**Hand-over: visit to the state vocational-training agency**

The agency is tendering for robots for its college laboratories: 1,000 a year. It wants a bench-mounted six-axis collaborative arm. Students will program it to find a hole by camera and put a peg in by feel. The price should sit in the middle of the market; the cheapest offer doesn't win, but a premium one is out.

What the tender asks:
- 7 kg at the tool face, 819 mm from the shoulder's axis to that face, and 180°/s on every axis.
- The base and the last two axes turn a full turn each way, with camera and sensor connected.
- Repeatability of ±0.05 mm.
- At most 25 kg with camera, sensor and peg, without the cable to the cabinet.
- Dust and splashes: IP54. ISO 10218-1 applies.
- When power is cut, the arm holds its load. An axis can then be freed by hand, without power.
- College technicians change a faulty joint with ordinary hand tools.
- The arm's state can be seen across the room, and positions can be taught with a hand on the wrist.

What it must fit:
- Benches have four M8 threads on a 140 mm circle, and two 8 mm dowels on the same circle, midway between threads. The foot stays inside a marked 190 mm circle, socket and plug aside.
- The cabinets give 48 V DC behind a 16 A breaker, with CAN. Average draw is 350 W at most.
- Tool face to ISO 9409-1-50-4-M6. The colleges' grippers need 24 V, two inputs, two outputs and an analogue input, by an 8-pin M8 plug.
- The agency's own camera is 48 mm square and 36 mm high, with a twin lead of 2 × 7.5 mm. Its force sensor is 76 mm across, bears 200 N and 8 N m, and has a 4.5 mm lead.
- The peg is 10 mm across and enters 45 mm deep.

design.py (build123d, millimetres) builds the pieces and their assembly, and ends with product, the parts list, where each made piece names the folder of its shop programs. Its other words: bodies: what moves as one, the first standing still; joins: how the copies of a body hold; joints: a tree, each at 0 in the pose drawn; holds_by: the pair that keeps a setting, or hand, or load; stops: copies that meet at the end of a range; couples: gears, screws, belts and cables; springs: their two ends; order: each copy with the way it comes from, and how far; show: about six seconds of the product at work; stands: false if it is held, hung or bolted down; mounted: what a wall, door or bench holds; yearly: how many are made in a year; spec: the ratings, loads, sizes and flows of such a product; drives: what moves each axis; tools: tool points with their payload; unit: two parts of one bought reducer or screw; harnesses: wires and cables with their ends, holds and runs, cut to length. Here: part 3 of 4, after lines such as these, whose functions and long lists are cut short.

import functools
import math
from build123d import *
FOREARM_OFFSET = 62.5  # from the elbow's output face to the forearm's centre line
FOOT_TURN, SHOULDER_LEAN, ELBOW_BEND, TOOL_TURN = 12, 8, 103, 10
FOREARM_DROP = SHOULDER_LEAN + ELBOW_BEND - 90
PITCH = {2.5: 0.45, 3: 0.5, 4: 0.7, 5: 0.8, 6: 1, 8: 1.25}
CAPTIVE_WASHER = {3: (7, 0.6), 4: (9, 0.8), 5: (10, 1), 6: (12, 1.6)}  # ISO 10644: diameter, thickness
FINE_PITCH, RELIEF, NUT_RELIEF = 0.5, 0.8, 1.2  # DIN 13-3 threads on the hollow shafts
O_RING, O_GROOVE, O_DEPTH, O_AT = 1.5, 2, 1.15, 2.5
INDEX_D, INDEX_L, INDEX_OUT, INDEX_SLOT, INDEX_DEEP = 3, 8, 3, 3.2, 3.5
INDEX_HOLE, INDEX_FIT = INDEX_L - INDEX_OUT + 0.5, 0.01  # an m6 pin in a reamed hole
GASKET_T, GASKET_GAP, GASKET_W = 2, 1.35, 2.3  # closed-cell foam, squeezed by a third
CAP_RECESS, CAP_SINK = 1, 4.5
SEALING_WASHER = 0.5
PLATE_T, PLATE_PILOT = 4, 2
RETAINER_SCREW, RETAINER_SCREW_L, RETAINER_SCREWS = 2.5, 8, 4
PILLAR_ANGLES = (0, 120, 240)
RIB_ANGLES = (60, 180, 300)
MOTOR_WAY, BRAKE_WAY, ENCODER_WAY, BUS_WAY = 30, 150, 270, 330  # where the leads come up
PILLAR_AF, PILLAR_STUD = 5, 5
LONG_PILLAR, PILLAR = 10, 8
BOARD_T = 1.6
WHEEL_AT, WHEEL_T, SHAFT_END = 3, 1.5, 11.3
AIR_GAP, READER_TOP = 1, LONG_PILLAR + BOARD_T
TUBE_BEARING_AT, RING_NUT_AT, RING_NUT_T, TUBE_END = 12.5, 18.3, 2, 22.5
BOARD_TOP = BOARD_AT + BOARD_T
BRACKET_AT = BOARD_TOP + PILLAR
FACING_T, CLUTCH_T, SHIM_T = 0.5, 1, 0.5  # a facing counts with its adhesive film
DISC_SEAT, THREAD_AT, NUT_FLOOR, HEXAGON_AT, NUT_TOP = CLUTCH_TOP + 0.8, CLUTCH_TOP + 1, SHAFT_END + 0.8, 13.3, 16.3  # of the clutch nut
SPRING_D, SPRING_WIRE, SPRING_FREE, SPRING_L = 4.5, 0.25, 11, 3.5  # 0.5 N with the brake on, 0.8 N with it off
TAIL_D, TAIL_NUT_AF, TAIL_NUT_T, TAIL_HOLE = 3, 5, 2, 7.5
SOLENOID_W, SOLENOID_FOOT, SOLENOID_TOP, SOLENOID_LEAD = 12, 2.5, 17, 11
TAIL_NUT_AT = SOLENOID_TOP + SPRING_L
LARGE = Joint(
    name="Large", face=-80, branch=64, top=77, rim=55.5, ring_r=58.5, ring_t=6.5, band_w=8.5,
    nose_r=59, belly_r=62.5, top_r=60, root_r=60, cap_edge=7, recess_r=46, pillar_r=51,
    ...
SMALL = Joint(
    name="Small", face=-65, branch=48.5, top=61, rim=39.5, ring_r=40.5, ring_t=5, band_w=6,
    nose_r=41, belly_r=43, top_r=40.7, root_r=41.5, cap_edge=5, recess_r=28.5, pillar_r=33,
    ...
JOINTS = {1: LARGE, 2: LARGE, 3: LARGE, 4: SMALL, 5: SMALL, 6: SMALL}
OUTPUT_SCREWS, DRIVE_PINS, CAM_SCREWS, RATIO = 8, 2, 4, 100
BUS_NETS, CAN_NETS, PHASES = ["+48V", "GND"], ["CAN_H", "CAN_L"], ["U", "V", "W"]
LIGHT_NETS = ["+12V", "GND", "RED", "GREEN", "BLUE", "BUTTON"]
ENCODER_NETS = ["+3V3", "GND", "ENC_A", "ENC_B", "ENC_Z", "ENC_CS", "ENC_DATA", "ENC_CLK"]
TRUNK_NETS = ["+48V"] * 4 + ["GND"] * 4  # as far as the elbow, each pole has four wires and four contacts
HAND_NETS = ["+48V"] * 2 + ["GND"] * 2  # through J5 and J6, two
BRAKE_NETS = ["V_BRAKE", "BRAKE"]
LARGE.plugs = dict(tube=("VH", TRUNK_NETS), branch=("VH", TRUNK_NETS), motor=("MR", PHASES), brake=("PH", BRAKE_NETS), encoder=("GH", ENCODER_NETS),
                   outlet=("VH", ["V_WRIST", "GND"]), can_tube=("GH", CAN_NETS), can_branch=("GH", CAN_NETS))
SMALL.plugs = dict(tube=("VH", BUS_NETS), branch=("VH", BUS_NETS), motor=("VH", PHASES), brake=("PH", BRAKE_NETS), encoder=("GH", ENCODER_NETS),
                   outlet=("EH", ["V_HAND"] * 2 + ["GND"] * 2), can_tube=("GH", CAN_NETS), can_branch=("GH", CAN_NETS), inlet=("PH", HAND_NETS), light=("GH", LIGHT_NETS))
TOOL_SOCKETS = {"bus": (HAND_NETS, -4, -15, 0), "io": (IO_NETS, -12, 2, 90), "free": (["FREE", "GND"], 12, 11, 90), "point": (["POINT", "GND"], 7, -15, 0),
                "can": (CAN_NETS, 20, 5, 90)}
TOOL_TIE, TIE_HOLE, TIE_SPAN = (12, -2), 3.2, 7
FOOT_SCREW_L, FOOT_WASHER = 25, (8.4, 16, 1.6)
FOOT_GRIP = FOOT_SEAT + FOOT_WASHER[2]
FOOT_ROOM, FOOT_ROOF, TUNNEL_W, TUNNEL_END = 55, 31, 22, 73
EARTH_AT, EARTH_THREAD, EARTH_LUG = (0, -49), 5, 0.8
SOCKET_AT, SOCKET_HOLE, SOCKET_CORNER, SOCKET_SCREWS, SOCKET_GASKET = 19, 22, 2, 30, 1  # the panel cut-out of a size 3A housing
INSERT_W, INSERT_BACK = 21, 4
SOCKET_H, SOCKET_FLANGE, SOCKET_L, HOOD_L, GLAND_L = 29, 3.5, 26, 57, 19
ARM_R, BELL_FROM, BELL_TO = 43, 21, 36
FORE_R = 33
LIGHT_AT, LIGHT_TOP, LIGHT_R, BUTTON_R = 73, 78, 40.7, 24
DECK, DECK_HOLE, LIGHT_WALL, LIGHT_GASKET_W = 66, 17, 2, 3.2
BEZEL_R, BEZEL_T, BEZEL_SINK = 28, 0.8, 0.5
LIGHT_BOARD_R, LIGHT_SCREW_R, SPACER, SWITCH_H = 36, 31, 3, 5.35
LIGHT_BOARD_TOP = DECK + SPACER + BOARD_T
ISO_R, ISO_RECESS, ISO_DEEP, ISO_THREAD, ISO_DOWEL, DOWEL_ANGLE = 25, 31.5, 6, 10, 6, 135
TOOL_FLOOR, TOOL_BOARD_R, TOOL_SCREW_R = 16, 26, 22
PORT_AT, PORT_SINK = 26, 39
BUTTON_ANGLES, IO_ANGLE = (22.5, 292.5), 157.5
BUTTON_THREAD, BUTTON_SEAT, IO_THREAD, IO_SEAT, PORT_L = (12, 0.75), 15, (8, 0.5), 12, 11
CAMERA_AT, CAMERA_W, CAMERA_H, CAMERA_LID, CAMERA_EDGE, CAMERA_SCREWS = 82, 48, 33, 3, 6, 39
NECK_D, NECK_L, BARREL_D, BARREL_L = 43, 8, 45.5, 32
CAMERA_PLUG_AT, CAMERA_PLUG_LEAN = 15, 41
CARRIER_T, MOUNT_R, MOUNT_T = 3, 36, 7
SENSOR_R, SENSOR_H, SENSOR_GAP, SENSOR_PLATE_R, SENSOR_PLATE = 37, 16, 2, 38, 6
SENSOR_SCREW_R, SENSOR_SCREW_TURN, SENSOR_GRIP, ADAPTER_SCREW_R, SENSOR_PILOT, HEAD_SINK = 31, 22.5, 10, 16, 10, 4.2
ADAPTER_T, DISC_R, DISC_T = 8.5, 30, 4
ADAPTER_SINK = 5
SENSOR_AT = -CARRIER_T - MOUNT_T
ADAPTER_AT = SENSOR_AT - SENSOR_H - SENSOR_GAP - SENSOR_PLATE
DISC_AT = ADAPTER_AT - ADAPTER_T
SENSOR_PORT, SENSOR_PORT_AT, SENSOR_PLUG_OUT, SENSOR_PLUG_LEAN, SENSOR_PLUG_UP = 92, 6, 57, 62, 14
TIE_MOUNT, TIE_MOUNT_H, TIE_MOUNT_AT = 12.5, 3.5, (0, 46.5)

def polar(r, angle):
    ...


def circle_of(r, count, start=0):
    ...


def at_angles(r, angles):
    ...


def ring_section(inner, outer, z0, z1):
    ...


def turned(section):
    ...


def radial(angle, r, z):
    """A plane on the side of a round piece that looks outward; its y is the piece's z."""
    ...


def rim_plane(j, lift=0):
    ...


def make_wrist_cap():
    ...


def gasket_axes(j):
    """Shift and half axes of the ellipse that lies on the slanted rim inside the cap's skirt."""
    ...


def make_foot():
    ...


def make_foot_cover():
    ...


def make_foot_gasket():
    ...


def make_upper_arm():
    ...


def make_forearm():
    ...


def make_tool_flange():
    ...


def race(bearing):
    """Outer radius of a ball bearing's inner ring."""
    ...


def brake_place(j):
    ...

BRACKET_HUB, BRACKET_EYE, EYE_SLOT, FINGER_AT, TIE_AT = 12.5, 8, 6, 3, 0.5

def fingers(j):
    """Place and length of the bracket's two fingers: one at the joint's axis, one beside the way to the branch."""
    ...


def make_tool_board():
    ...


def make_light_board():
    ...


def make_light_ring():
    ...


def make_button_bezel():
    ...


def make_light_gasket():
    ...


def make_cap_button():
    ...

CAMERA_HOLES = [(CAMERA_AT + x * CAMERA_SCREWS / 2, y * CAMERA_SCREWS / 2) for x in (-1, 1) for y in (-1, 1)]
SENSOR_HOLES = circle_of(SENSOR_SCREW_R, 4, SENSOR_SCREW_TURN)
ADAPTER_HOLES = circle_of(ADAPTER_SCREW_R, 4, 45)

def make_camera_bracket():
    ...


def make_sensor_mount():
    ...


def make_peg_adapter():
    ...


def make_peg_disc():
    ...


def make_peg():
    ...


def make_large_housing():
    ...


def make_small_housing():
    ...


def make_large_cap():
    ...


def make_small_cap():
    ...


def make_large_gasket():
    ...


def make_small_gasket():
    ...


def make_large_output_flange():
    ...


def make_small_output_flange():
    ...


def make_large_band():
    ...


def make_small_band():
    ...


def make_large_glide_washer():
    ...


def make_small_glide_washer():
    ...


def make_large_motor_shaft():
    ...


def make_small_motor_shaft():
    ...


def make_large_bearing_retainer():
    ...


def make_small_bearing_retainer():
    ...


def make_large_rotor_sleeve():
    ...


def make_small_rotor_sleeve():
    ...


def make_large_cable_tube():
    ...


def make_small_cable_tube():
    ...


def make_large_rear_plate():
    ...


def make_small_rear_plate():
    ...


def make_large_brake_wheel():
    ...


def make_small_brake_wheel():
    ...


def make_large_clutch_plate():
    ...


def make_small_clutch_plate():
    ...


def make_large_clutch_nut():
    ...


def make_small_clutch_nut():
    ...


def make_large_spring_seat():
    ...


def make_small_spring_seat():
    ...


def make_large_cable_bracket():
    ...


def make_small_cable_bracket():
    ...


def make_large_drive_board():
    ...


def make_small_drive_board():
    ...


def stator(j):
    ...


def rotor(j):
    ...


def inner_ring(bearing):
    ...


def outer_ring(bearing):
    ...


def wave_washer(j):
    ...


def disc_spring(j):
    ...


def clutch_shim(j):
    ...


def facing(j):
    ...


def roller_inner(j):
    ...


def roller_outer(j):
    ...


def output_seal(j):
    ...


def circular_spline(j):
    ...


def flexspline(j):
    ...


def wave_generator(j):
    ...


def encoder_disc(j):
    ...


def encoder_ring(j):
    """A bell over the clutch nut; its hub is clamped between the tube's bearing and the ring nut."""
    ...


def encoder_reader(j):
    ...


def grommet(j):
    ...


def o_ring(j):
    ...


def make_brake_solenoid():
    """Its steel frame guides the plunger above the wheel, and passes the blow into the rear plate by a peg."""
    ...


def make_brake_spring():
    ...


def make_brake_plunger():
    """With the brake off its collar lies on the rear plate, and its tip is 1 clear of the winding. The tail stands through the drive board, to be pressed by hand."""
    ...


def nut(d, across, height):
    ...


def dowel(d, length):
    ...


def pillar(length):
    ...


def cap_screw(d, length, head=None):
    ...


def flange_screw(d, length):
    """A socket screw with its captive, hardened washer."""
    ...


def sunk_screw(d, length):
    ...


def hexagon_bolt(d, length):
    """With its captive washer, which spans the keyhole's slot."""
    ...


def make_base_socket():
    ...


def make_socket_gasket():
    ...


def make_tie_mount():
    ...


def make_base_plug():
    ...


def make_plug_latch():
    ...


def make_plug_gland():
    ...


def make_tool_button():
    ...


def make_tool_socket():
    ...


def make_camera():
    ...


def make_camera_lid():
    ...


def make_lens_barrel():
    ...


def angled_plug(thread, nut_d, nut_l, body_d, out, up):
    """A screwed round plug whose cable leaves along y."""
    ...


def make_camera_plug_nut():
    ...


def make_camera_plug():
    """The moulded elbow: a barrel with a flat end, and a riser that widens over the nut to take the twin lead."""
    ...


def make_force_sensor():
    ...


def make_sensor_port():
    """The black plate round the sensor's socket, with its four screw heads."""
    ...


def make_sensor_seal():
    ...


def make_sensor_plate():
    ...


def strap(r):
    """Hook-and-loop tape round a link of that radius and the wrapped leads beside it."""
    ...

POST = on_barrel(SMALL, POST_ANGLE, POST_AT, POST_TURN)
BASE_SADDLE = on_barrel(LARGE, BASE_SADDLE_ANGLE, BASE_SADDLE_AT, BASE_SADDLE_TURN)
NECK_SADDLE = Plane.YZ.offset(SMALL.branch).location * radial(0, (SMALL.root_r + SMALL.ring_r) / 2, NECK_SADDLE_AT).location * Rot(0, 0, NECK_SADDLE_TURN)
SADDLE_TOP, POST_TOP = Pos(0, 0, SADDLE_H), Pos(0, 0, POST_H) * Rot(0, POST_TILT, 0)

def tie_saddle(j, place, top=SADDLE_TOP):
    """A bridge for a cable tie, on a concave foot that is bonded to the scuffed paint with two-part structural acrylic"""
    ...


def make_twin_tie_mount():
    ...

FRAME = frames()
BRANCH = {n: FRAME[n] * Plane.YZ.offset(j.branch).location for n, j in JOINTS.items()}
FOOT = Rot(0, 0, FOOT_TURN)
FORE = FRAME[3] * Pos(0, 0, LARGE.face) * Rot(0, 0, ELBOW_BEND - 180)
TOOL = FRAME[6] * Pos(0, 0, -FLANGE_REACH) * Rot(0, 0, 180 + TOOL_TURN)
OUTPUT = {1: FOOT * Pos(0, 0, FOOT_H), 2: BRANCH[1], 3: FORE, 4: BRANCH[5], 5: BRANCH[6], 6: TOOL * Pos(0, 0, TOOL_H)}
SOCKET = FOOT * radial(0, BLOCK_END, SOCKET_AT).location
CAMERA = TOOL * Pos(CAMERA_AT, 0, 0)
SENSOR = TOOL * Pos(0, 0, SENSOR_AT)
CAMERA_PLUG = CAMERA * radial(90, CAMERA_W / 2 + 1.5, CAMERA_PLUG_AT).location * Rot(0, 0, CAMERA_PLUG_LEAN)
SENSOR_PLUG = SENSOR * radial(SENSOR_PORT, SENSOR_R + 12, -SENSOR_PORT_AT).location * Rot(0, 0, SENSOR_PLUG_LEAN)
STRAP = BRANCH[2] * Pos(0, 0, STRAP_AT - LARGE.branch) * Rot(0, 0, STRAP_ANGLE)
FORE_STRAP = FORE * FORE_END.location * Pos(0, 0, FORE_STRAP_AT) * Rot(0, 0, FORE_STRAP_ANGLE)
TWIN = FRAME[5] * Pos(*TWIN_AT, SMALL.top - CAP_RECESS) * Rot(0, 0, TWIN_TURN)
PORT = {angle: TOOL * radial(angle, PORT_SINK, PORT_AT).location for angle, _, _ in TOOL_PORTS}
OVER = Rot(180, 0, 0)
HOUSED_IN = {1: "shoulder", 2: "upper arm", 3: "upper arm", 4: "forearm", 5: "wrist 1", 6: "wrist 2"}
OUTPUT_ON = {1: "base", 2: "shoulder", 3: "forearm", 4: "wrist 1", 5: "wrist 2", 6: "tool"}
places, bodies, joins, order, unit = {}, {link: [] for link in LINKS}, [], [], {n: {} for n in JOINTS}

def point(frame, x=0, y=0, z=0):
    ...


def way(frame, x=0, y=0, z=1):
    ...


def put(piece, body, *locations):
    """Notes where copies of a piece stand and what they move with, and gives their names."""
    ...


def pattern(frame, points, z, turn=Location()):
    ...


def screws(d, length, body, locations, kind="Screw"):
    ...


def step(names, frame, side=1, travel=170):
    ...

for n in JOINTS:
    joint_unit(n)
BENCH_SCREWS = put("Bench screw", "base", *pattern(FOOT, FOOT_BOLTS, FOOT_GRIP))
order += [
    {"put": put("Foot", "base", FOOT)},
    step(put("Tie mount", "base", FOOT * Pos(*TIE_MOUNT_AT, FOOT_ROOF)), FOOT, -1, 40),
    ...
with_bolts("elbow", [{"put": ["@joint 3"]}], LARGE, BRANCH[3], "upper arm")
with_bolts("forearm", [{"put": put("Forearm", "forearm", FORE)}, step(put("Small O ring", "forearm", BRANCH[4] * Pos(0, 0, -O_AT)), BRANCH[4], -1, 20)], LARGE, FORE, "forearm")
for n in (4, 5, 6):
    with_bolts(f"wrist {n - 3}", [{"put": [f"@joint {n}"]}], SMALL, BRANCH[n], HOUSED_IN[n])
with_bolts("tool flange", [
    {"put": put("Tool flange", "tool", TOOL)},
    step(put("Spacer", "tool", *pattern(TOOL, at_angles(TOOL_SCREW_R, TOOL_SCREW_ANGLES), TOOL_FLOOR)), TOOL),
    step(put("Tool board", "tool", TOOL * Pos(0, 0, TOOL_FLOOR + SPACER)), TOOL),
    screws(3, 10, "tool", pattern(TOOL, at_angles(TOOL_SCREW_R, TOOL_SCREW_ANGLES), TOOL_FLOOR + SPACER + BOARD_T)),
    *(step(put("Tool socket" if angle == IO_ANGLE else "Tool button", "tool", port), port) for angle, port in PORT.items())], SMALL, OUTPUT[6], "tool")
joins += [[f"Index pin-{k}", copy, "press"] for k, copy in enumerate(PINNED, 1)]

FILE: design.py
for j, face, body in [*((JOINTS[n], OUTPUT[n], OUTPUT_ON[n]) for n in JOINTS), *((JOINTS[n], BRANCH[n], HOUSED_IN[n]) for n in (2, 3, 4))]:
    order.append({"put": put(f"{j.name} band", body, face * Pos(0, 0, j.ring_t)), "in_place": "opened"})  # a closed rubber ring that is stretched and slid into its groove
for n, j in JOINTS.items():
    lid = put("Wrist cap" if n == 6 else f"{j.name} cap", HOUSED_IN[n], FRAME[n])
    seal = put(f"{j.name} gasket", HOUSED_IN[n], FRAME[n] * rim_plane(j, GASKET_GAP - GASKET_T).location * Pos(gasket_axes(j)[0], 0))
    joins.append([*seal, *lid, "glue"])
    order += [{"group": f"cap {n}", "steps": [{"put": lid}, step(seal, FRAME[n], -1, 30)]}, step([f"@cap {n}"], FRAME[n], 1, 50)]
    if n == 6:
        light_screws = at_angles(LIGHT_SCREW_R, RIB_ANGLES)
        order += [step(put("Spacer", "wrist 2", *pattern(FRAME[6], light_screws, DECK)), FRAME[6]),
                  step(put("Light board", "wrist 2", FRAME[6] * Pos(0, 0, DECK + SPACER)), FRAME[6]),
                  screws(2.5, 8, "wrist 2", pattern(FRAME[6], light_screws, LIGHT_BOARD_TOP)),
                  step(put("Cap button", "wrist 2", FRAME[6]), FRAME[6]),
                  {"group": "light ring", "steps": [{"put": put("Light ring", "wrist 2", FRAME[6])},
                                                    step(put("Light gasket", "wrist 2", FRAME[6] * Pos(0, 0, LIGHT_AT - GASKET_T)), FRAME[6], -1, 20),
                                                    step(put("Button bezel", "wrist 2", FRAME[6] * Pos(0, 0, LIGHT_TOP - BEZEL_SINK)), FRAME[6], 1, 20)]},
                  step(["@light ring"], FRAME[6])]
        joins += [[copy, "Light ring-1", "glue"] for copy in ("Light gasket-1", "Button bezel-1")]
    seat, pillars = (LIGHT_TOP if n == 6 else j.top) - CAP_SINK, at_angles(j.pillar_r, PILLAR_ANGLES)
    order += [step(put("Sealing washer", HOUSED_IN[n], *pattern(FRAME[n], pillars, seat)), FRAME[n], 1, 20),
              screws(3, 25 if n == 6 else 14 if j is LARGE else 8, HOUSED_IN[n], pattern(FRAME[n], pillars, seat + SEALING_WASHER))]

SADDLES = [("Tie post", 6, POST), ("Small tie saddle", 6, NECK_SADDLE), ("Large tie saddle", 1, BASE_SADDLE)]
order += [
    step(put("Dowel", "tool", TOOL * Pos(*polar(ISO_R, DOWEL_ANGLE), -8)), TOOL, -1),
    {"group": "camera", "steps": [
        {"put": put("Camera bracket", "tool", TOOL * Pos(0, 0, -CARRIER_T))},
        step(put("Camera", "tool", CAMERA) + put("Camera lid", "tool", CAMERA * Pos(0, 0, CAMERA_H)), TOOL),
        screws(3, 8, "tool", pattern(TOOL, CAMERA_HOLES, -CARRIER_T, OVER)),
        step(put("Lens barrel", "tool", CAMERA * Pos(0, 0, -NECK_L)) + put("Lens window", "tool", CAMERA * Pos(0, 0, 2 - NECK_L - BARREL_L)), TOOL, -1)]},
    step(["@camera"], TOOL, -1),
    step(put("Sensor mount", "tool", SENSOR), TOOL, -1),
    screws(6, 14, "tool", pattern(SENSOR, circle_of(ISO_R, 4), HEAD_SINK, OVER), "Low screw"),
    step([put(name, "tool", SENSOR)[0] for name in ("Force sensor", "Sensor port", "Sensor seal", "Sensor plate")], TOOL, -1),
    screws(4, 16, "tool", pattern(SENSOR, SENSOR_HOLES, -SENSOR_GRIP, OVER)),
    step(put("Peg adapter", "tool", TOOL * Pos(0, 0, DISC_AT)), TOOL, -1),
    screws(4, 8, "tool", pattern(TOOL, ADAPTER_HOLES, DISC_AT + ADAPTER_SINK, OVER)),
    {"group": "peg", "steps": [{"put": put("Peg disc", "tool", TOOL * Pos(0, 0, DISC_AT - DISC_T))}, step(put("Peg", "tool", TOOL * Pos(0, 0, DISC_AT - DISC_T)), TOOL, -1, 30)]},
    step(["@peg"], TOOL, -1, 30),
    step(put("Spring washer", "tool", *pattern(TOOL, circle_of(ISO_R, 4), DISC_AT - DISC_T, OVER)), TOOL, -1, 80),
    screws(6, 12, "tool", pattern(TOOL, circle_of(ISO_R, 4), DISC_AT - DISC_T - 1.6, OVER)),
    step(put("Camera plug nut", "tool", CAMERA_PLUG) + put("Camera plug", "tool", CAMERA_PLUG), CAMERA_PLUG, 1, 30),
    step(put("Sensor plug", "tool", SENSOR_PLUG), SENSOR_PLUG, 1, 30),
    *(step(put(piece, HOUSED_IN[n], FRAME[n] * place), FRAME[n] * place, 1, 20) for piece, n, place in SADDLES),
    step(put("Twin tie mount", HOUSED_IN[5], TWIN), TWIN, 1, 20),
    {"put": put("Strap", "upper arm", STRAP), "in_place": "wound"},
    {"put": put("Short strap", "forearm", FORE_STRAP), "in_place": "wound"},
    step(put("Base plug", "base", SOCKET * Pos(0, 0, SOCKET_L)) + put("Plug gland", "base", SOCKET * Pos(0, 0, SOCKET_L + HOOD_L)), SOCKET),
    {"put": put("Plug latch", "base", SOCKET), "from": way(SOCKET, 1, 0, 0), "travel": 40}]
joins += [["Dowel-1", "Tool flange-1", "press"], ["Peg-1", "Peg disc-1", "glue"], ["Tie mount-1", "Foot-1", "glue"],
          *([f"{piece}-1", unit[n]["housing"], "glue"] for piece, n, _ in SADDLES), ["Twin tie mount-1", "Small cap-2", "glue"],
          ["Strap-1", "Upper arm-1", "tie"], ["Short strap-1", "Forearm-1", "tie"],  # closed on themselves by hook and loop
          ["Plug latch-1", "Base socket-1", "snap"], ["Plug latch-1", "Base plug-1", "snap"]]


def copies(piece, shape):
    return [place * shape for place in places[piece]]


if __name__ == "__main__":
    assembly = Compound(children=[
        *copies("Foot", make_foot()),  # Foot
        *copies("Foot cover", make_foot_cover()),  # Foot cover
        *copies("Foot gasket", make_foot_gasket()),  # Foot gasket
        *copies("Upper arm", make_upper_arm()),  # Upper arm
        *copies("Forearm", make_forearm()),  # Forearm
        *copies("Wrist cap", make_wrist_cap()),  # Wrist cap
        *copies("Light ring", make_light_ring()),  # Light ring
        *copies("Light gasket", make_light_gasket()),  # Light gasket
        *copies("Cap button", make_cap_button()),  # Cap button
        *copies("Button bezel", make_button_bezel()),  # Button bezel
        *copies("Light board", make_light_board()),  # Light board
        *copies("Tool flange", make_tool_flange()),  # Tool flange
        *copies("Tool board", make_tool_board()),  # Tool board
        *copies("Camera bracket", make_camera_bracket()),  # Camera bracket
        *copies("Sensor mount", make_sensor_mount()),  # Sensor mount
        *copies("Peg adapter", make_peg_adapter()),  # Peg adapter
        *copies("Peg disc", make_peg_disc()),  # Peg disc

        *copies("Peg", make_peg()),  # Peg
        *copies("Large housing", make_large_housing()),  # Large housing
        *copies("Large cap", make_large_cap()),  # Large cap
        *copies("Large gasket", make_large_gasket()),  # Large gasket
        *copies("Large output flange", make_large_output_flange()),  # Large output flange
        *copies("Large band", make_large_band()),  # Large band
        *copies("Large glide washer", make_large_glide_washer()),  # Large glide washer
        *copies("Large motor shaft", make_large_motor_shaft()),  # Large motor shaft
        *copies("Large bearing retainer", make_large_bearing_retainer()),  # Large bearing retainer
        *copies("Large rotor sleeve", make_large_rotor_sleeve()),  # Large rotor sleeve
        *copies("Large cable tube", make_large_cable_tube()),  # Large cable tube
        *copies("Large rear plate", make_large_rear_plate()),  # Large rear plate
        *copies("Large brake wheel", make_large_brake_wheel()),  # Large brake wheel
        *copies("Large clutch plate", make_large_clutch_plate()),  # Large clutch plate
        *copies("Large clutch nut", make_large_clutch_nut()),  # Large clutch nut
        *copies("Large spring seat", make_large_spring_seat()),  # Large spring seat
        *copies("Large cable bracket", make_large_cable_bracket()),  # Large cable bracket
        *copies("Large drive board", make_large_drive_board()),  # Large drive board
        *copies("Small housing", make_small_housing()),  # Small housing
        *copies("Small cap", make_small_cap()),  # Small cap
        *copies("Small gasket", make_small_gasket()),  # Small gasket
        *copies("Small output flange", make_small_output_flange()),  # Small output flange
        *copies("Small band", make_small_band()),  # Small band
        *copies("Small glide washer", make_small_glide_washer()),  # Small glide washer
        *copies("Small motor shaft", make_small_motor_shaft()),  # Small motor shaft
        *copies("Small bearing retainer", make_small_bearing_retainer()),  # Small bearing retainer
        *copies("Small rotor sleeve", make_small_rotor_sleeve()),  # Small rotor sleeve
        *copies("Small cable tube", make_small_cable_tube()),  # Small cable tube
        *copies("Small rear plate", make_small_rear_plate()),  # Small rear plate
        *copies("Small brake wheel", make_small_brake_wheel()),  # Small brake wheel
        *copies("Small clutch plate", make_small_clutch_plate()),  # Small clutch plate
        *copies("Small clutch nut", make_small_clutch_nut()),  # Small clutch nut
        *copies("Small spring seat", make_small_spring_seat()),  # Small spring seat
        *copies("Small cable bracket", make_small_cable_bracket()),  # Small cable bracket
        *copies("Small drive board", make_small_drive_board()),  # Small drive board
        *copies("Large stator", stator(LARGE)),  # Large stator
        *copies("Large rotor", rotor(LARGE)),  # Large rotor
        *copies("Large circular spline", circular_spline(LARGE)),  # Large circular spline
        *copies("Large flexspline", flexspline(LARGE)),  # Large flexspline
        *copies("Large wave generator", wave_generator(LARGE)),  # Large wave generator
        *copies("Large output seal", output_seal(LARGE)),  # Large output seal
        *copies("Large wave washer", wave_washer(LARGE)),  # Large wave washer
        *copies("Large disc spring", disc_spring(LARGE)),  # Large disc spring
        *copies("Large clutch shim", clutch_shim(LARGE)),  # Large clutch shim
        *copies("Large drive pin", dowel(LARGE.output_screw + INDEX_FIT, 2 * LARGE.hub_t)),  # Large drive pin
        *copies("Large facing", facing(LARGE)),  # Large facing
        *copies("Large encoder disc", encoder_disc(LARGE)),  # Large encoder disc
        *copies("Large encoder ring", encoder_ring(LARGE)),  # Large encoder ring
        *copies("Large ring nut", nut(2 * LARGE.tube_seat, LARGE.ring_nut_af, RING_NUT_T)),  # Large ring nut
        *copies("Large encoder reader", encoder_reader(LARGE)),  # Large encoder reader
        *copies("Large grommet", grommet(LARGE)),  # Large grommet
        *copies("Large O ring", o_ring(LARGE)),  # Large O ring
        *copies("Large roller bearing inner", roller_inner(LARGE)),  # Large roller bearing inner
        *copies("Large front bearing inner", inner_ring(LARGE.front_bearing)),  # Large front bearing inner
        *copies("Large rear bearing inner", inner_ring(LARGE.rear_bearing)),  # Large rear bearing inner
        *copies("Large tube bearing inner", inner_ring(LARGE.tube_bearing)),  # Large tube bearing inner
        *copies("Large roller bearing outer", roller_outer(LARGE)),  # Large roller bearing outer
        *copies("Large front bearing outer", outer_ring(LARGE.front_bearing)),  # Large front bearing outer
        *copies("Large rear bearing outer", outer_ring(LARGE.rear_bearing)),  # Large rear bearing outer
        *copies("Large tube bearing outer", outer_ring(LARGE.tube_bearing)),  # Large tube bearing outer
        *copies("Small stator", stator(SMALL)),  # Small stator
        *copies("Small rotor", rotor(SMALL)),  # Small rotor
        *copies("Small circular spline", circular_spline(SMALL)),  # Small circular spline
        *copies("Small flexspline", flexspline(SMALL)),  # Small flexspline
        *copies("Small wave generator", wave_generator(SMALL)),  # Small wave generator
        *copies("Small output seal", output_seal(SMALL)),  # Small output seal
        *copies("Small wave washer", wave_washer(SMALL)),  # Small wave washer
        *copies("Small disc spring", disc_spring(SMALL)),  # Small disc spring
        *copies("Small clutch shim", clutch_shim(SMALL)),  # Small clutch shim
        *copies("Small drive pin", dowel(SMALL.output_screw + INDEX_FIT, 2 * SMALL.hub_t)),  # Small drive pin
        *copies("Small facing", facing(SMALL)),  # Small facing
        *copies("Small encoder disc", encoder_disc(SMALL)),  # Small encoder disc
        *copies("Small encoder ring", encoder_ring(SMALL)),  # Small encoder ring
        *copies("Small ring nut", nut(2 * SMALL.tube_seat, SMALL.ring_nut_af, RING_NUT_T)),  # Small ring nut
        *copies("Small encoder reader", encoder_reader(SMALL)),  # Small encoder reader
        *copies("Small grommet", grommet(SMALL)),  # Small grommet
        *copies("Small O ring", o_ring(SMALL)),  # Small O ring
        *copies("Small roller bearing inner", roller_inner(SMALL)),  # Small roller bearing inner
        *copies("Small front bearing inner", inner_ring(SMALL.front_bearing)),  # Small front bearing inner
        *copies("Small rear bearing inner", inner_ring(SMALL.rear_bearing)),  # Small rear bearing inner
        *copies("Small tube bearing inner", inner_ring(SMALL.tube_bearing)),  # Small tube bearing inner
        *copies("Small roller bearing outer", roller_outer(SMALL)),  # Small roller bearing outer
        *copies("Small front bearing outer", outer_ring(SMALL.front_bearing)),  # Small front bearing outer
        *copies("Small rear bearing outer", outer_ring(SMALL.rear_bearing)),  # Small rear bearing outer
        *copies("Small tube bearing outer", outer_ring(SMALL.tube_bearing)),  # Small tube bearing outer
        *copies("Brake solenoid", make_brake_solenoid()),  # Brake solenoid
        *copies("Brake plunger", make_brake_plunger()),  # Brake plunger
        *copies("Base socket", make_base_socket()),  # Base socket
        *copies("Socket gasket", make_socket_gasket()),  # Socket gasket
        *copies("Base plug", make_base_plug()),  # Base plug
        *copies("Plug latch", make_plug_latch()),  # Plug latch
        *copies("Plug gland", make_plug_gland()),  # Plug gland
        *copies("Tool button", make_tool_button()),  # Tool button
        *copies("Tool socket", make_tool_socket()),  # Tool socket
        *copies("Camera", make_camera()),  # Camera
        *copies("Camera lid", make_camera_lid()),  # Camera lid
        *copies("Lens barrel", make_lens_barrel()),  # Lens barrel
        *copies("Force sensor", make_force_sensor()),  # Force sensor
        *copies("Sensor port", make_sensor_port()),  # Sensor port
        *copies("Sensor seal", make_sensor_seal()),  # Sensor seal
        *copies("Sensor plate", make_sensor_plate()),  # Sensor plate
        *copies("Brake spring", make_brake_spring()),  # Brake spring
        *copies("Brake nut", nut(2.5, TAIL_NUT_AF, TAIL_NUT_T)),  # Brake nut
        *copies("Lens window", turned(ring_section(0, 20, 0, 2))),  # Lens window
        *copies("Camera plug", make_camera_plug()),  # Camera plug
        *copies("Camera plug nut", make_camera_plug_nut()),  # Camera plug nut
        *copies("Sensor plug", angled_plug(5, 11, 3, 12, SENSOR_PLUG_OUT - SENSOR_R - 12, SENSOR_PLUG_UP)),  # Sensor plug
        *copies("Strap", strap(ARM_R)),  # Strap
        *copies("Short strap", strap(FORE_R)),  # Short strap
        *copies("Tie mount", make_tie_mount()),  # Tie mount
        *copies("Tie post", tie_saddle(SMALL, POST, POST_TOP)),  # Tie post
        *copies("Small tie saddle", tie_saddle(SMALL, NECK_SADDLE)),  # Small tie saddle
        *copies("Large tie saddle", tie_saddle(LARGE, BASE_SADDLE)),  # Large tie saddle
        *copies("Twin tie mount", make_twin_tie_mount()),  # Twin tie mount
        *copies("Long pillar", pillar(LONG_PILLAR)),  # Long pillar
        *copies("Pillar", pillar(PILLAR)),  # Pillar
        *copies("Spacer", turned(ring_section(1.6, 2.75, 0, SPACER))),  # Spacer
        *copies("Sealing washer", turned(ring_section(1.55, 2.75, 0, SEALING_WASHER))),  # Sealing washer
        *copies("Spring washer", turned(ring_section(3.1, 4.95, 0, 1.6))),  # Spring washer
        *copies("Dowel", dowel(ISO_DOWEL, 16)),  # Dowel
        *copies("Index pin", dowel(INDEX_D + INDEX_FIT, INDEX_L)),  # Index pin
        *copies("Screw M2.5x8", cap_screw(2.5, 8)),  # Screw M2.5x8
        *copies("Screw M3x5", cap_screw(3, 5)),  # Screw M3x5
        *copies("Screw M3x6", cap_screw(3, 6)),  # Screw M3x6
        *copies("Screw M3x8", cap_screw(3, 8)),  # Screw M3x8
        *copies("Screw M3x10", cap_screw(3, 10)),  # Screw M3x10
        *copies("Screw M3x12", cap_screw(3, 12)),  # Screw M3x12
        *copies("Screw M3x14", cap_screw(3, 14)),  # Screw M3x14
        *copies("Screw M3x25", cap_screw(3, 25)),  # Screw M3x25
        *copies("Screw M4x8", cap_screw(4, 8)),  # Screw M4x8
        *copies("Screw M4x12", cap_screw(4, 12)),  # Screw M4x12
        *copies("Screw M4x16", cap_screw(4, 16)),  # Screw M4x16
        *copies("Screw M5x12", cap_screw(5, 12)),  # Screw M5x12
        *copies("Screw M5x20", cap_screw(5, 20)),  # Screw M5x20
        *copies("Screw M6x12", cap_screw(6, 12)),  # Screw M6x12
        *copies("Bench screw", cap_screw(8, FOOT_GRIP)),  # Bench screw
        *copies("Bench washer", turned(ring_section(FOOT_WASHER[0] / 2, FOOT_WASHER[1] / 2, 0, FOOT_WASHER[2]))),  # Bench washer
        *copies("Sunk screw M2.5x8", sunk_screw(RETAINER_SCREW, RETAINER_SCREW_L)),  # Sunk screw M2.5x8
        *copies("Flange screw M4x12", flange_screw(4, 12)),  # Flange screw M4x12
        *copies("Flange screw M6x16", flange_screw(6, 16)),  # Flange screw M6x16
        *copies("Low screw M3x8", cap_screw(3, 8, 2)),  # Low screw M3x8
        *copies("Low screw M6x14", cap_screw(6, 14, 4)),  # Low screw M6x14
        *copies("Bolt M3x12", hexagon_bolt(3, 12)),  # Bolt M3x12
        *copies("Bolt M5x16", hexagon_bolt(5, 16)),  # Bolt M5x16
    ])


# ---- The product
# The A356 castings are solution treated and aged to T6 before machining
# Screws, nuts and pillars are set with medium threadlocker, but for the caps' screws; glued round seats take retaining compound, the reducers' faces flange sealant
CRIMSON, SILVER, GREY = "#8e1030 paint", "#cfd1d3 paint", "#a4a8a8 plastic"


def made(name, material, finish, **more):
    return {name: {"folder": name.lower().replace(" ", "_"), "material": material, "finish": finish, **more}}


def bought(name, what, material, finish, grams, **more):
    return {name: {"bought": what, "material": material, "finish": finish, "grams": grams, **more}}


def thread(d, start, end, male=False, pitch=None):
    return {"male": male, "d": d, "pitch": pitch or PITCH[d], "from": list(start), "to": list(end)}


def tapped(d, points, z0, z1):
    return [thread(d, (x, y, z0), (x, y, z1)) for x, y in points]


def joint_pieces(j):
    size, pick = j.name, lambda large, small: large if j is LARGE else small
    motor = f"frameless servo motor {2 * j.stator_r} x {j.stack}, 48 V, {pick('1.75 N m at 11 A, 2.6 N m peak', '0.38 N m at 2.5 A, 0.86 N m peak')}, 3000 rpm"
    gear = f"strain wave reducer unit size {j.gear_size}, {RATIO}:1, high-torque cup type, {pick(140, 51)} N m average, {pick(204, 70)} N m peak, with sealed crossed roller bearing"
    encoder = f"dual magnetic encoder kit {2 * j.disc_r:g}, 3.3 V"
    pieces = {
        **made(f"{size} housing", "aluminium A356", CRIMSON),
        **made(f"{size} cap", "aluminium A380", SILVER),
        **made(f"{size} gasket", "foam", "#cfd1d3 plastic"),
        **made(f"{size} output flange", "aluminium 6061-T6", "aluminium"),
        **made(f"{size} band", "silicone", GREY),
        **made(f"{size} glide washer", "PET", GREY),
        **made(f"{size} motor shaft", "alloy steel 42CrMo4", "steel",
               threads=[thread(2 * j.journal, (0, 0, j.plate + SHAFT_END), (0, 0, j.plate + THREAD_AT + RELIEF), True, FINE_PITCH)]),
        **made(f"{size} clutch nut", "stainless steel 303", "stainless steel", threads=[thread(2 * j.journal, (0, 0, THREAD_AT + 0.2), (0, 0, SHAFT_END - NUT_RELIEF), pitch=FINE_PITCH)]),
        **made(f"{size} bearing retainer", "stainless steel 304", "stainless steel"),
        **made(f"{size} rotor sleeve", "stainless steel 303", "stainless steel"),
        **made(f"{size} cable tube", "aluminium 6061-T6", "aluminium"),
        **made(f"{size} rear plate", "aluminium 6061-T6", "aluminium"),
        **made(f"{size} brake wheel", "spring steel", "steel"),
        **made(f"{size} clutch plate", "spring steel", "steel"),
        **made(f"{size} spring seat", "stainless steel 303", "stainless steel"),
        **made(f"{size} cable bracket", "stainless steel 304", "stainless steel"),
        **made(f"{size} drive board", "FR4", "green plastic"),
        **bought(f"{size} stator", f"stator of {motor}", "electrical steel M270-35A", "copper", pick(500, 150)),
        **bought(f"{size} rotor", f"magnet rotor{pick(' on an aluminium hub', '')} of {motor}", "steel", "nickel", pick(180, 25)),
        **bought(f"{size} circular spline", gear, "ductile iron", "blackened steel", pick(670, 320)),
        **bought(f"{size} flexspline", gear, "steel", "steel", pick(60, 30)),
        **bought(f"{size} wave generator", gear, "steel", "steel", pick(150, 50)),
        **bought(f"{size} roller bearing outer", gear, "steel", "steel", pick(250, 110)),
        **bought(f"{size} roller bearing inner", gear, "steel", "steel", pick(480, 200),
                 threads=tapped(j.output_screw, circle_of(j.output_screw_r, OUTPUT_SCREWS), j.gear_face, j.gear_face + 10)),
        **bought(f"{size} output seal", gear, "rubber NBR", "black rubber", pick(4, 3)),
        **bought(f"{size} wave washer", f"wave spring washer for a {j.rear_bearing[1]} mm bearing seat, 1.5 free", "spring steel", "blackened steel", pick(0.5, 0.3)),
        **bought(f"{size} disc spring", "ball bearing disc spring {} x {} x {}, ".format(*j.disc_spring) + pick("1.6 free, 180 N", "1.1 free, 80 N"),
                 "spring steel", "blackened steel", pick(4.6, 1.4), flexible=True),
        **bought(f"{size} clutch shim", f"laminated shim ring {2 * j.journal:g} x {2 * race(j.rear_bearing):g} x 1, peeled to fit in layers of 0.05", "stainless steel 304", "stainless steel", pick(0.4, 0.3)),
        **bought(f"{size} drive pin", f"hardened dowel pin ISO 8734 {j.output_screw} m6 x {2 * j.hub_t}", "bearing steel 100Cr6", "steel", pick(3.5, 1.2)),
        **bought(f"Flange screw M{j.output_screw}x{j.output_screw_l}", f"socket screw with captive washer ISO 10644 M{j.output_screw}x{j.output_screw_l}, 10.9, tightened to {pick(14, 4.2)} N m",
                 "steel", "blackened steel", pick(6.8, 2.2), threads=[thread(j.output_screw, (0, 0, 0), (0, 0, CAPTIVE_WASHER[j.output_screw][1] - j.output_screw_l), True)]),
        **bought(f"{size} facing", f"resin-bonded friction lining {2 * j.clutch_r} x {2 * j.journal + 1:g} x {FACING_T} with its adhesive film, friction 0.4 dry", "bakelite", "#6b5a3e plastic", pick(1, 0.4)),
        **bought(f"{size} encoder disc", f"incremental disc of {encoder}", "aluminium", "black plastic", pick(6, 3)),
        **bought(f"{size} encoder ring", f"absolute ring of {encoder}", "aluminium", "black plastic", pick(8, 4)),
        **bought(f"{size} encoder reader", f"reader plate of {encoder}", "FR4", "green plastic", pick(12, 7)),
        **bought(f"{size} ring nut", f"thin panel nut M{2 * j.tube_seat:g} x {FINE_PITCH}", "brass", "nickel", pick(1.5, 1),
                 threads=[thread(2 * j.tube_seat, (0, 0, 0), (0, 0, RING_NUT_T), pitch=FINE_PITCH)]),
        **bought(f"{size} grommet", f"tube end grommet {2 * j.tube_seat:g} x {2 * j.tube_bore}", "rubber NBR", "black rubber", 1),
        f"{size} O ring": {"bought": f"ORING {2 * (j.spigot_r - O_DEPTH - 0.1):g}x{O_RING}"}}
    for place, number, grams in (("front", pick(6707, 6705), pick(15, 7)), ("rear", pick(6706, 6704), pick(8, 6)), ("tube", pick(6703, 6701), pick(4, 3))):
        for ring in ("inner", "outer"):
            name, sizes = f"{size} {place} bearing {ring}", "x".join(map(str, getattr(j, f"{place}_bearing")))
            pieces |= bought(name, f"ball bearing {number}-2RS {sizes}", "bearing steel 100Cr6", "steel", grams / 2)
    return pieces


SOLENOID = "push solenoid 12 V 2 W, 48 V for 0.1 s, with hardened collared plunger"
PIECES = {
    **made("Foot", "aluminium A356", "#b4b7b9 paint"),
    **made("Foot cover", "aluminium 5052-H32", "aluminium"),
    **made("Foot gasket", "rubber EPDM", "black rubber"),
    **made("Upper arm", "aluminium A356", SILVER),
    **made("Forearm", "aluminium A356", SILVER),
    **made("Wrist cap", "aluminium A380", SILVER),
    **made("Light ring", "PC", "#f6ddd2 plastic"),
    **made("Light gasket", "foam", "#cfd1d3 plastic"),
    **made("Cap button", "silicone", "black rubber"),
    **made("Button bezel", "aluminium 5052-H32", "aluminium"),
    **made("Light board", "FR4", "green plastic"),
    **made("Tool flange", "aluminium 6061-T6", "aluminium"),
    **made("Tool board", "FR4", "green plastic"),
    **made("Camera bracket", "aluminium 6061-T6", "aluminium"),
    **made("Sensor mount", "aluminium 6061-T6", "#141418 paint"),
    **made("Peg adapter", "aluminium 6061-T6", "aluminium"),
    **made("Peg disc", "aluminium 6061-T6", "aluminium"),
    **made("Peg", "stainless steel 303", "stainless steel"),
    **joint_pieces(LARGE),
    **joint_pieces(SMALL),
    **bought("Brake solenoid", SOLENOID, "steel", "zinc steel", 16),
    **bought("Brake plunger", SOLENOID, "steel", "steel", 4.2, threads=[thread(2.5, (0, 0, TAIL_NUT_AT + TAIL_NUT_T + 0.5), (0, 0, TAIL_NUT_AT), True)]),
    **bought("Brake spring", f"compression spring {SPRING_WIRE} x {SPRING_D} x {SPRING_FREE}, 5 active coils", "spring steel", "steel", 0.04),
    **bought("Base socket", "rectangular bulkhead socket size 3A, 12 crimp contacts and earth, 10 A each, IP65", "zinc", "#3c4044 paint", 35),
    **bought("Socket gasket", "rectangular bulkhead socket size 3A, 12 crimp contacts and earth, 10 A each, IP65", "rubber NBR", "black rubber", 1),
    **bought("Base plug", "rectangular hood plug size 3A, 12 pins and earth, 10 A each, with screen gland", "zinc", "#5c6264 paint", 55),
    **bought("Plug gland", "rectangular hood plug size 3A, 12 pins and earth, 10 A each, with screen gland", "brass", "nickel", 20),
    **bought("Plug latch", "locking clip for size 3A housings", "stainless spring steel 301", "blackened steel", 8, flexible=True),
    **bought("Tool button", "flat push button M12, IP65, with leads", "stainless steel 304", "stainless steel", 6,
             threads=[thread(BUTTON_THREAD[0], (0, 0, 0), (0, 0, -PORT_L), True, BUTTON_THREAD[1])]),
    **bought("Tool socket", "M8 panel socket, 8 pins, 1.5 A, IP67, with leads", "brass", "nickel", 6, threads=[thread(IO_THREAD[0], (0, 0, 0), (0, 0, -PORT_L), True, IO_THREAD[1])]),
    **bought("Camera", "2D camera, 2592 x 1944, 8 mm lens, 24 V 5 W", "aluminium", "#dcdcde paint", 150,
             threads=[*tapped(3, [(x - CAMERA_AT, y) for x, y in CAMERA_HOLES], 0, 7), thread(12, (0, CAMERA_W / 2 + 1.5, CAMERA_PLUG_AT), (0, CAMERA_W / 2 + 8, CAMERA_PLUG_AT), True, 1)]),
    **bought("Camera lid", "2D camera, 2592 x 1944, 8 mm lens, 24 V 5 W", "aluminium", "#c4122e paint", 15),
    **bought("Lens barrel", "lens barrel M40 x 0.75 with window", "aluminium", "#c4122e paint", 32, threads=[thread(40, (0, 0, 0), (0, 0, -6), pitch=0.75)]),
    **bought("Lens window", "lens barrel M40 x 0.75 with window", "glass", "clear", 6),
    **bought("Camera plug", "M12 angled plug, 8 pins, screened, moulded on a twin lead", "TPU", "#6f7d74 plastic", 14),
    **bought("Camera plug nut", "M12 angled plug, 8 pins, screened, moulded on a twin lead", "brass", "nickel", 16, threads=[thread(12, (0, 0, 0), (0, 0, 7), pitch=1)]),
    **bought("Force sensor", "six-axis force sensor 200 N, 8 N m, 24 V 2 W", "aluminium", "aluminium", 170, threads=[
        thread(5, *(point(radial(SENSOR_PORT, SENSOR_R + out, -SENSOR_PORT_AT).location) for out in (12, 18)), True, 0.5)]),
    **bought("Sensor port", "six-axis force sensor 200 N, 8 N m, 24 V 2 W", "aluminium", "#141418 paint", 2),
    **bought("Sensor seal", "six-axis force sensor 200 N, 8 N m, 24 V 2 W", "PA6", "black plastic", 10),
    **bought("Sensor plate", "six-axis force sensor 200 N, 8 N m, 24 V 2 W", "aluminium", "aluminium", 70,
             threads=tapped(4, ADAPTER_HOLES, ADAPTER_AT - SENSOR_AT, ADAPTER_AT - SENSOR_AT + 5.5)),
    **bought("Sensor plug", "M5 angled plug, 4 pins", "TPU", "black plastic", 6, threads=[thread(5, (0, 0, 0), (0, 0, 7), pitch=0.5)]),
    **bought("Strap", "hook-and-loop strap 20 x 360", "fabric", "black fabric", 6, flexible=True),
    **bought("Short strap", "hook-and-loop strap 20 x 300", "fabric", "black fabric", 5, flexible=True),
    **bought("Tie mount", "self-adhesive cable tie mount 12.5", "PA6", "white plastic", 0.3),
    **bought("Tie post", "bond-on cable tie stand-off 20, angled head", "PA6", "black plastic", 2),
    **bought("Small tie saddle", "bond-on cable tie saddle 18, for tubes of 80", "PA6", "black plastic", 0.9),
    **bought("Large tie saddle", "bond-on cable tie saddle 18, for tubes of 125", "PA6", "black plastic", 0.9),
    **bought("Twin tie mount", "bond-on cable tie plate, two bridges 50 apart", "PA6", "black plastic", 3),
    **bought("Spacer", "nylon spacer 5.5 x 3.2 x 3", "PA6", "white plastic", 0.1),
    **bought("Sealing washer", "nylon sealing washer 5.5 x 3.1 x 0.5", "PA6", "white plastic", 0.01),
    **bought("Spring washer", "spring washer DIN 7980 M6", "stainless spring steel 301", "stainless steel", 0.5),
    **bought("Low screw M3x8", "low head socket screw DIN 7984 M3x8", "steel", "zinc steel", 0.7, threads=[thread(3, (0, 0, 0), (0, 0, -8), True)]),
    **bought("Low screw M6x14", "low head socket screw DIN 7984 M6x14", "steel", "zinc steel", 4.5, threads=[thread(6, (0, 0, 0), (0, 0, -14), True)]),
    **bought("Bench screw", f"socket head screw M8x{FOOT_SCREW_L} A2-70, drawn and weighed above the bench's face", "stainless steel 304", "stainless steel", 10,
             threads=[thread(8, (0, 0, 0), (0, 0, -FOOT_GRIP), True)]),
    "Bench washer": {"bought": "ISO7089 M8", "finish": "stainless steel"},
    "Sunk screw M2.5x8": {"bought": f"ISO10642 M{RETAINER_SCREW}x{RETAINER_SCREW_L}"},
    "Brake nut": {"bought": "ISO4032 M2.5"},
    "Index pin": {"bought": f"ISO2338 {INDEX_D}x{INDEX_L}"},
    "Dowel": {"bought": f"ISO2338 {ISO_DOWEL}x16"},
    **{name: {"bought": name.replace("Screw", "ISO4762")} for name in places if name.startswith("Screw")}}
# At a friction of 0.15 an interface holds 480 N m (large) or 135 N m (small), a reducer's flange 460 or 165, and an output flange
# 390 or 116 (13 or 5.7 kN a screw, 165 or 120 MPa under its washer): the brake slips first, at 290 or 85. The output's two pins alone bear that too, at 205 MPa of shear
for j, grade, grams in ((LARGE, 8.8, 3.9), (SMALL, 10.9, 1.1)):
    PIECES |= bought(f"Bolt M{j.bolt}x{j.bolt_l}", f"hexagon screw with captive washer ISO 10644 M{j.bolt}x{j.bolt_l}, {grade}, thread precoated to lock and seal", "steel", "zinc steel", grams,
                     threads=[thread(j.bolt, (0, 0, 0), (0, 0, CAPTIVE_WASHER[j.bolt][1] - j.bolt_l), True)])
for name in ("Screw M3x8", "Screw M3x14", "Screw M3x25", "Screw M6x12"):
    PIECES[name]["finish"] = "stainless steel"
PIECES["Camera"]["threads"].append(thread(40, (0, 0, -NECK_L), (0, 0, -NECK_L - 5), True, 0.75))
for name, length in (("Long pillar", LONG_PILLAR), ("Pillar", PILLAR)):
    PIECES |= bought(name, f"hexagon standoff M3 x {length}, male and female", "brass", "brass", round(0.15 * length, 1),
                     threads=[thread(3, (0, 0, 0), (0, 0, -PILLAR_STUD), True), thread(3, (0, 0, length), (0, 0, 1))])

# The middle of J2 (-85 to 265) is the upright arm; that of J4 (-85 to 265) has J5 in line with the forearm; that of J6 has the flange's x toward J5.
AXES = {1: ([0, 0, 1], 360, -FOOT_TURN), 2: ([1, 0, 0], 175, SHOULDER_LEAN), 3: ([1, 0, 0], 175, ELBOW_BEND),
        4: ([1, 0, 0], 175, -FOREARM_DROP), 5: ([0, -1, 0], 360, 90), 6: ([0, 0, 1], 360, 180 + TOOL_TURN)}
BRAKE = {n: FRAME[n] * brake_place(j) for n, j in JOINTS.items()}

# ---- Electrics
# +48V, 16 A (30 A for seconds; 7.3 A on average): from the control cabinet, by the base's socket, and from board to board through the hollow joints.
#   J2 lifting 7 kg at full reach and speed takes 11 A; the controller plans its moves so that all axes together stay within the rail.
#   The cabinet holds the mains supply, the bus's 16 A breaker, and a brake resistor that keeps the bus under 52 V.
#   The stop button lets the drives slow down, then opens the 48 V contactor: the bridges lose their supply, and each brake's spring drives its pin in.
# CAN: a twisted pair of 120 ohm (AWG26 PTFE, lay 20) beside the supply, on sockets of its own (J7, J8), ended in the cabinet and on the tool board.
#   In the main cable it is a twisted pair under a screen of its own.
# V_WRIST, 48 V, 6.8 A with all three wrist axes at rated torque and speed: from joint 3's outlet (J6), behind a slow 8 A fuse.
# V_HAND, 48 V: from joint 5's outlet (J6) to joint 6's inlet (J9), 2.6 A, and from joint 6's outlet to the tool board, 0.4 A; each behind a slow 4 A fuse.
#   The tool board has a 1 A fuse of its own.
# V_BRAKE, 48 V: a brake's 72 ohm coil gets all of it for 0.1 s (1000 ampere-turns, 2 N across the open stroke), and is then held by pulses of one sixth, at 0.11 A.
#   Its switch is driven through a one-shot: if the controller hangs with its pin high, the coil goes off after 0.2 s and the brake falls in.
#   A slow 160 mA fuse lies inside the freewheel loop, so it carries the coil's own current, which is rated at 167 mA; if the switch shorts, four times that opens it within 3 s.
# +12V and +3V3, 0.6 A each: two converters on each drive board, for gate drivers and light ring, and for controller and encoders.
# +24V, 0.6 A: a converter on the tool board, for the M8 socket. Camera and force sensor take 24 V from their own leads, outside the arm.
# Earth: from the cabinet, where GND is earthed too, by the socket's earth contact to a screw in the foot; the cable's screens end in the gland.
# Each joint: motor on the board's three half bridges (socket J3; 11 A and 16.5 peak, or 2.5 A and 5.6), brake solenoid on its low-side switch (J4),
#   both encoders on its port (J5). The controller stores the turn that the joint is on when its brake falls in.
# Joint 6's board works the light ring and reads its button (J10); the tool board reads the flange's two buttons.
BUS_COLOURS = {"+48V": "red", "GND": "black", "CAN_H": "yellow", "CAN_L": "green"}
SIGNAL_COLOURS = ("red", "black", "white", "green", "blue", "yellow", "orange", "brown")
# For each stretch of the supply from the base out: its nets, the size of its wires, and the amps of one wire. Each pair has a lay of 20, and the pairs lie loose, to wind either way.
# All are fine-stranded PTFE torsion wire: AWG20 bears 8.8 A and 2550 degrees a metre, AWG22 6.6 A and 2990, AWG26 3.3 A and 3950.
# Were all twist taken between the inner tie and the tube's far grommet (130 or 106 mm), J1 would give 2770 degrees a metre, J2 and J3 1350, J4 1650, J5 and J6 3400.
BUS = [(TRUNK_NETS, 22, 4), (TRUNK_NETS, 22, 4), (TRUNK_NETS, 22, 4), (BUS_NETS, 20, 6.8), (BUS_NETS, 20, 4.7), (HAND_NETS, 26, 1.3), (HAND_NETS, 26, 0.2)]
CAN_PAIR = (CAN_NETS, 26, 0.05)
MARKED = "a marker sleeve with the socket's number"


def socket_of(n, name, **more):
    return {"board": unit[n]["drive board"], "ref": f"J{list(JOINTS[n].plugs).index(name) + 1}", **more}


def lead(copy, frame, by="lead", **more):
    return {"on": copy, "by": by, "at": point(frame), "out": way(frame), "row": way(frame, 1, 0, 0), **more}


def round_joint(n, angle, r, above_plate):
    return point(FRAME[n], *polar(r, angle), JOINTS[n].plate + above_plate)


def over_the_edge(n, angle, name, height):
    """Up through a notch of the drive board, and in an arch to a socket."""
    j, (x, y, _) = JOINTS[n], JOINTS[n].sockets[name]
    u, v = polar(j.board_r - 4, angle)
    return [round_joint(n, angle, j.board_r - 2, BOARD_TOP), round_joint(n, angle, j.board_r - 3, BOARD_TOP + height - 6),
            point(FRAME[n], (u + x) / 2, (v + y) / 2, j.plate + BOARD_TOP + height)]


def arch(n):
    j = JOINTS[n]
    return j.top - CAP_RECESS - j.cap_wall - j.plate - BOARD_TOP - 3


def across_the_row(n):
    """A small motor's wires are bent over the capacitor and come to their plug from its broad side, so that all three lie flat under the cap."""
    j, (x, y, _) = JOINTS[n], JOINTS[n].sockets["motor"]
    low, high = (j.plate + BOARD_TOP + arch(n) + z for z in (-3, 1))
    return [round_joint(n, MOTOR_WAY, j.board_r - 2, BOARD_TOP + 10), round_joint(n, MOTOR_WAY + 25, j.board_r - 3, low - j.plate),
            point(FRAME[n], x + 3, y + 14, low), point(FRAME[n], x, y + 6, high)]


def wires(nets, size, amps, colours=SIGNAL_COLOURS):
    return [[net, f"a.{k}", f"b.{k}", f"{size} {colour}", amps] for k, (net, colour) in enumerate(zip(nets, colours), 1)]


def loom(name, after, a, b, via, wires, holds=None, **cover):
    return {"name": name, "after": after, "ends": {"a": a, "b": b}, "holds": holds or {}, "runs": [{"via": ["a", *via, "b"], **cover}], "wires": wires}


def joint_leads(n):
    j, at, got = JOINTS[n], FRAME[n], unit[n]
    winding = at * radial(MOTOR_WAY, j.stator_r - 2.5, j.stack_top + 2.2).location
    reader = at * radial(ENCODER_WAY, j.board_r - 13, j.plate + READER_TOP + 1.25).location
    coil = BRAKE[n] * radial(0, SOLENOID_W / 2, SOLENOID_LEAD).location
    motor, brake, encoder = (socket_of(n, name, after=got["drive board"]) for name in ("motor", "brake", "encoder"))
    if j is LARGE:
        motor["exit"] = way(at, 0, 1, 0)  # the wires are soldered into the MR30's cups from the side, to clear the cap
    to_motor = over_the_edge(n, MOTOR_WAY, "motor", arch(n)) if j is LARGE else across_the_row(n)
    return [
        loom(f"Motor {n}", got["stator"], lead(got["stator"], winding, pitch=2.4), motor,
             [j.leads["motor"], round_joint(n, MOTOR_WAY, j.stator_r + 9, 0), *to_motor],
             wires(PHASES, "AWG16 PTFE" if j is LARGE else "AWG20 PTFE", j.amps, ("red", "white", "black")), dressed=j is SMALL),
        loom(f"Brake {n}", got["brake solenoid"], lead(got["brake solenoid"], coil, pitch=2), brake,
             [j.leads["brake"], *over_the_edge(n, BRAKE_WAY, "brake", 15)], wires(BRAKE_NETS, "AWG26", 0.11)),
        loom(f"Encoder {n}", got["encoder reader"], lead(got["encoder reader"], reader, "JST SH 8"), encoder,
             [j.leads["encoder"], *over_the_edge(n, ENCODER_WAY, "encoder", 14)], wires(ENCODER_NETS, "AWG30", 0.02))]


def tie(n, finger, **more):
    place = FRAME[n] * Pos(0, 0, JOINTS[n].plate + BRACKET_AT) * fingers(JOINTS[n])[finger][0]
    return {"tie": unit[n]["cable bracket"], "at": point(place, TIE_AT, 0, -2.5), "along": way(place), **more}

def arch_to(n, name, finger):
    """Free length and crown of the arch between a socket and the tie on a finger of the bracket."""
    j = JOINTS[n]
    (x, y, _), (u, v, _) = j.sockets[name], point(fingers(j)[finger][0], TIE_AT)
    return [j.leads[name], point(FRAME[n], (u + x) / 2, (v + y) / 2, j.plate + BOARD_TOP + (arch(n) if j.plugs[name][0] == "VH" else 15))]


def in_by_the_branch(n):
    """From the middle of the branch, round the stator's sleeve and up past the rear plate."""
    j = JOINTS[n]
    return [round_joint(n, BUS_WAY + 15, j.stator_r + 12, 3 - j.plate), round_joint(n, BUS_WAY, j.stator_r + 10, -PLATE_T)]


def on_the_board(n, socket, finger, **later):
    """An end of a stretch on a drive board: its tie, and plug and tail of the supply and of the CAN pair.
    Two-way plugs pass the board's notch; the other housings of the supply are pushed onto their crimped contacts after threading."""
    can, threaded = ("can_tube", "can_branch")[finger], finger == 0 or len(JOINTS[n].plugs[socket][1]) > 2
    return (tie(n, finger, **later), (socket_of(n, socket, fitted_in_place=threaded, keyed=MARKED, **later), arch_to(n, socket, finger)),
            (socket_of(n, can, keyed=MARKED, **later), arch_to(n, can, finger)))


def bus_wires(nets, size, amps, a="a", b="b", source="+48V"):
    return [[f"{source}>{net}" if net == "+48V" != source else net, f"{a}.{pin}", f"{b}.{pin}", f"AWG{size} PTFE flex {BUS_COLOURS[net]}", amps] for pin, net in enumerate(nets, 1)]


def stretch(k, after, near, via, far, source="+48V"):
    """One stretch of the bus: supply (a to b) and CAN (c to d) run from tie to tie in twisted pairs. The CAN pair stays twisted up to its plugs."""
    (first, (a, to_a), (c, to_c)), (last, (b, to_b), (d, to_d)) = near, far
    twisted = [["first tie", *via, "last tie"], ["c", *to_c, "first tie"], ["last tie", *to_d, "d"]]
    return {"name": f"Bus {k + 1}", "after": after, "ends": {"a": a, "b": b, "c": c, "d": d}, "holds": {"first tie": first, "last tie": last},
            "runs": [["a", *to_a, "first tie"], *({"via": run, "cover": "twisted"} for run in twisted), ["last tie", *to_b, "b"]],
            "wires": bus_wires(*BUS[k], source=source) + bus_wires(*CAN_PAIR, "c", "d")}


def bus_through(k, n, socket, length, onward, far, laid=None, **later):
    """From the bracket's inner tie down the joint's axis, where it twists. As a rule it is fitted with the joint on the bench."""
    j = JOINTS[n]
    via = [length, *(point(FRAME[n], z=z) for z in (j.plate, j.web, j.tube_at)), *onward]
    return stretch(k, laid or unit[n]["cable bracket"], on_the_board(n, socket, 0, **later), via, far, j.plugs[socket][1][0])


def bus_between(k, n, socket, length, onward, m, inlet, after):
    """Through joint n and into the branch of joint m, where it is tied and plugged once the two are bolted together."""
    return bus_through(k, n, socket, length, [*onward, *in_by_the_branch(m)], on_the_board(m, inlet, 1, after=after))


def in_the_base_socket(contacts, drop):
    """Crimped contacts"""
    middle = [sum(v) / len(contacts) for v in zip(*contacts)]
    end = lead("Base socket-1", INSERT * Pos(*middle), "ferrule", pins={str(k): point(INSERT, *p) for k, p in enumerate(contacts, 1)})
    return end, [100, point(FOOT, 24, 30, 20 - drop), point(FOOT, 40, 8, SOCKET_AT - drop)]


def tool_socket(name):
    return {"board": "Tool board-1", "ref": f"J{list(TOOL_SOCKETS).index(name) + 1}", "keyed": MARKED}


def tool_lead(name, copy, angle, length):
    nets, x, y, _ = TOOL_SOCKETS[name]
    u, v = polar(TOOL_BOARD_R - 4, angle)
    pins = {str(k): point(PORT[angle], *p, -PORT_L) for k, p in enumerate(circle_of(1.9, len(nets)), 1)}
    return loom(f"Tool {name}", "Tool socket-1", lead(copy, PORT[angle] * Pos(0, 0, -PORT_L) * OVER, pins=pins), {**tool_socket(name), "fitted_in_place": name == "io"},
                [length, point(TOOL, (u + x) / 2, (v + y) / 2, PORT_AT + 9)], wires(nets, "AWG28", 0.5 if name == "io" else 0.01))


INSERT = SOCKET * Pos(0, 0, -INSERT_BACK) * OVER
SUPPLY_CONTACTS, CAN_CONTACTS = [(x, y) for y in (3.5, 0) for x in (-4.8, -1.6, 1.6, 4.8)], [(1.6, -4.5), (4.8, -4.5)]
SERVICE_LOOP = [(12, 20, 37), (20, 80, 38), (20, 140, 38), (15, 190, 33)]  # radius, angle, height
HARNESSES = [
    *(harness for n in JOINTS for harness in joint_leads(n)),
    bus_through(0, 1, "tube", 225, [point(FOOT, -8, 6, 22), point(FOOT, -22, 28, 20)],
                ({"tie": "Tie mount-1", "at": point(FOOT, *TIE_MOUNT_AT, FOOT_ROOF - TIE_MOUNT_H - 2.2), "along": way(SOCKET), "after": "Screw M3x5-1"},
                 in_the_base_socket(SUPPLY_CONTACTS, 0), in_the_base_socket(CAN_CONTACTS, 3))),
    bus_between(1, 2, "tube", 220, [], 1, "branch", "@joint 2"),
    stretch(2, "@elbow", on_the_board(2, "branch", 1), [378, *in_by_the_branch(2)[::-1], *(point(BRANCH[n], z=20) for n in (2, 3)), *in_by_the_branch(3)], on_the_board(3, "branch", 1)),
    bus_between(3, 3, "outlet", 502, [point(FORE, 12, 0, -40), point(FORE, 66, 0, -FOREARM_OFFSET), point(BRANCH[4], z=10)], 4, "branch", "@wrist 1"),
    bus_between(4, 4, "tube", 172, [], 5, "branch", "@wrist 2"),
    bus_between(5, 5, "outlet", 172, [], 6, "inlet", "@wrist 3"),
    # The last stretch is tied and plugged to the tool board on the bench, and threaded up through J6 as the flange goes on.
    # Its service loop lies round the flange's cup, and lets the flange be drawn 60 off with both ties closed.
    bus_through(6, 6, "outlet", 192, [point(TOOL, *polar(r, angle), z) for r, angle, z in SERVICE_LOOP],
                ({"tie": "Tool board-1", "at": point(TOOL, *TOOL_TIE, TOOL_FLOOR + SPACER + BOARD_T + 1.4), "along": way(TOOL, 1, 0, 0)},
                 (tool_socket("bus"), [55, point(TOOL, 21, -5, 29), point(TOOL, 12, -10, 36), point(TOOL, 0, -14, 36)]),
                 (tool_socket("can"), [26, point(TOOL, 22, -1, 27), point(TOOL, 22, 2, 32)])), "Tool board-1", after="@tool flange"),
    loom("Earth", "Base socket-1", lead("Base socket-1", INSERT * Pos(-6, 7), "screw"),
         {"on": "Screw M3x5-1", "by": "ring M3", "at": point(FOOT, *EARTH_AT, FOOT_ROOF), "out": way(FOOT, 0.6, 0.8, 0), "row": way(FOOT, z=-1)},
         [88, point(FOOT, 30, -16, 25), point(FOOT, 52, -7, 25)], wires(["PE"], "2.5 mm2", 0, ["green-yellow"])),
    loom("Light ring lead", "@tool flange", socket_of(6, "light"), {"board": "Light board-1", "ref": "J1"},
         [85, *(round_joint(6, angle, 20, 39) for angle in (330, 20, 70)), round_joint(6, 90, 14, 35)], wires(LIGHT_NETS, "AWG30", 0.1)),
    tool_lead("free", "Tool button-1", BUTTON_ANGLES[0], 25), tool_lead("point", "Tool button-2", BUTTON_ANGLES[1], 25), tool_lead("io", "Tool socket-1", IO_ANGLE, 28)]
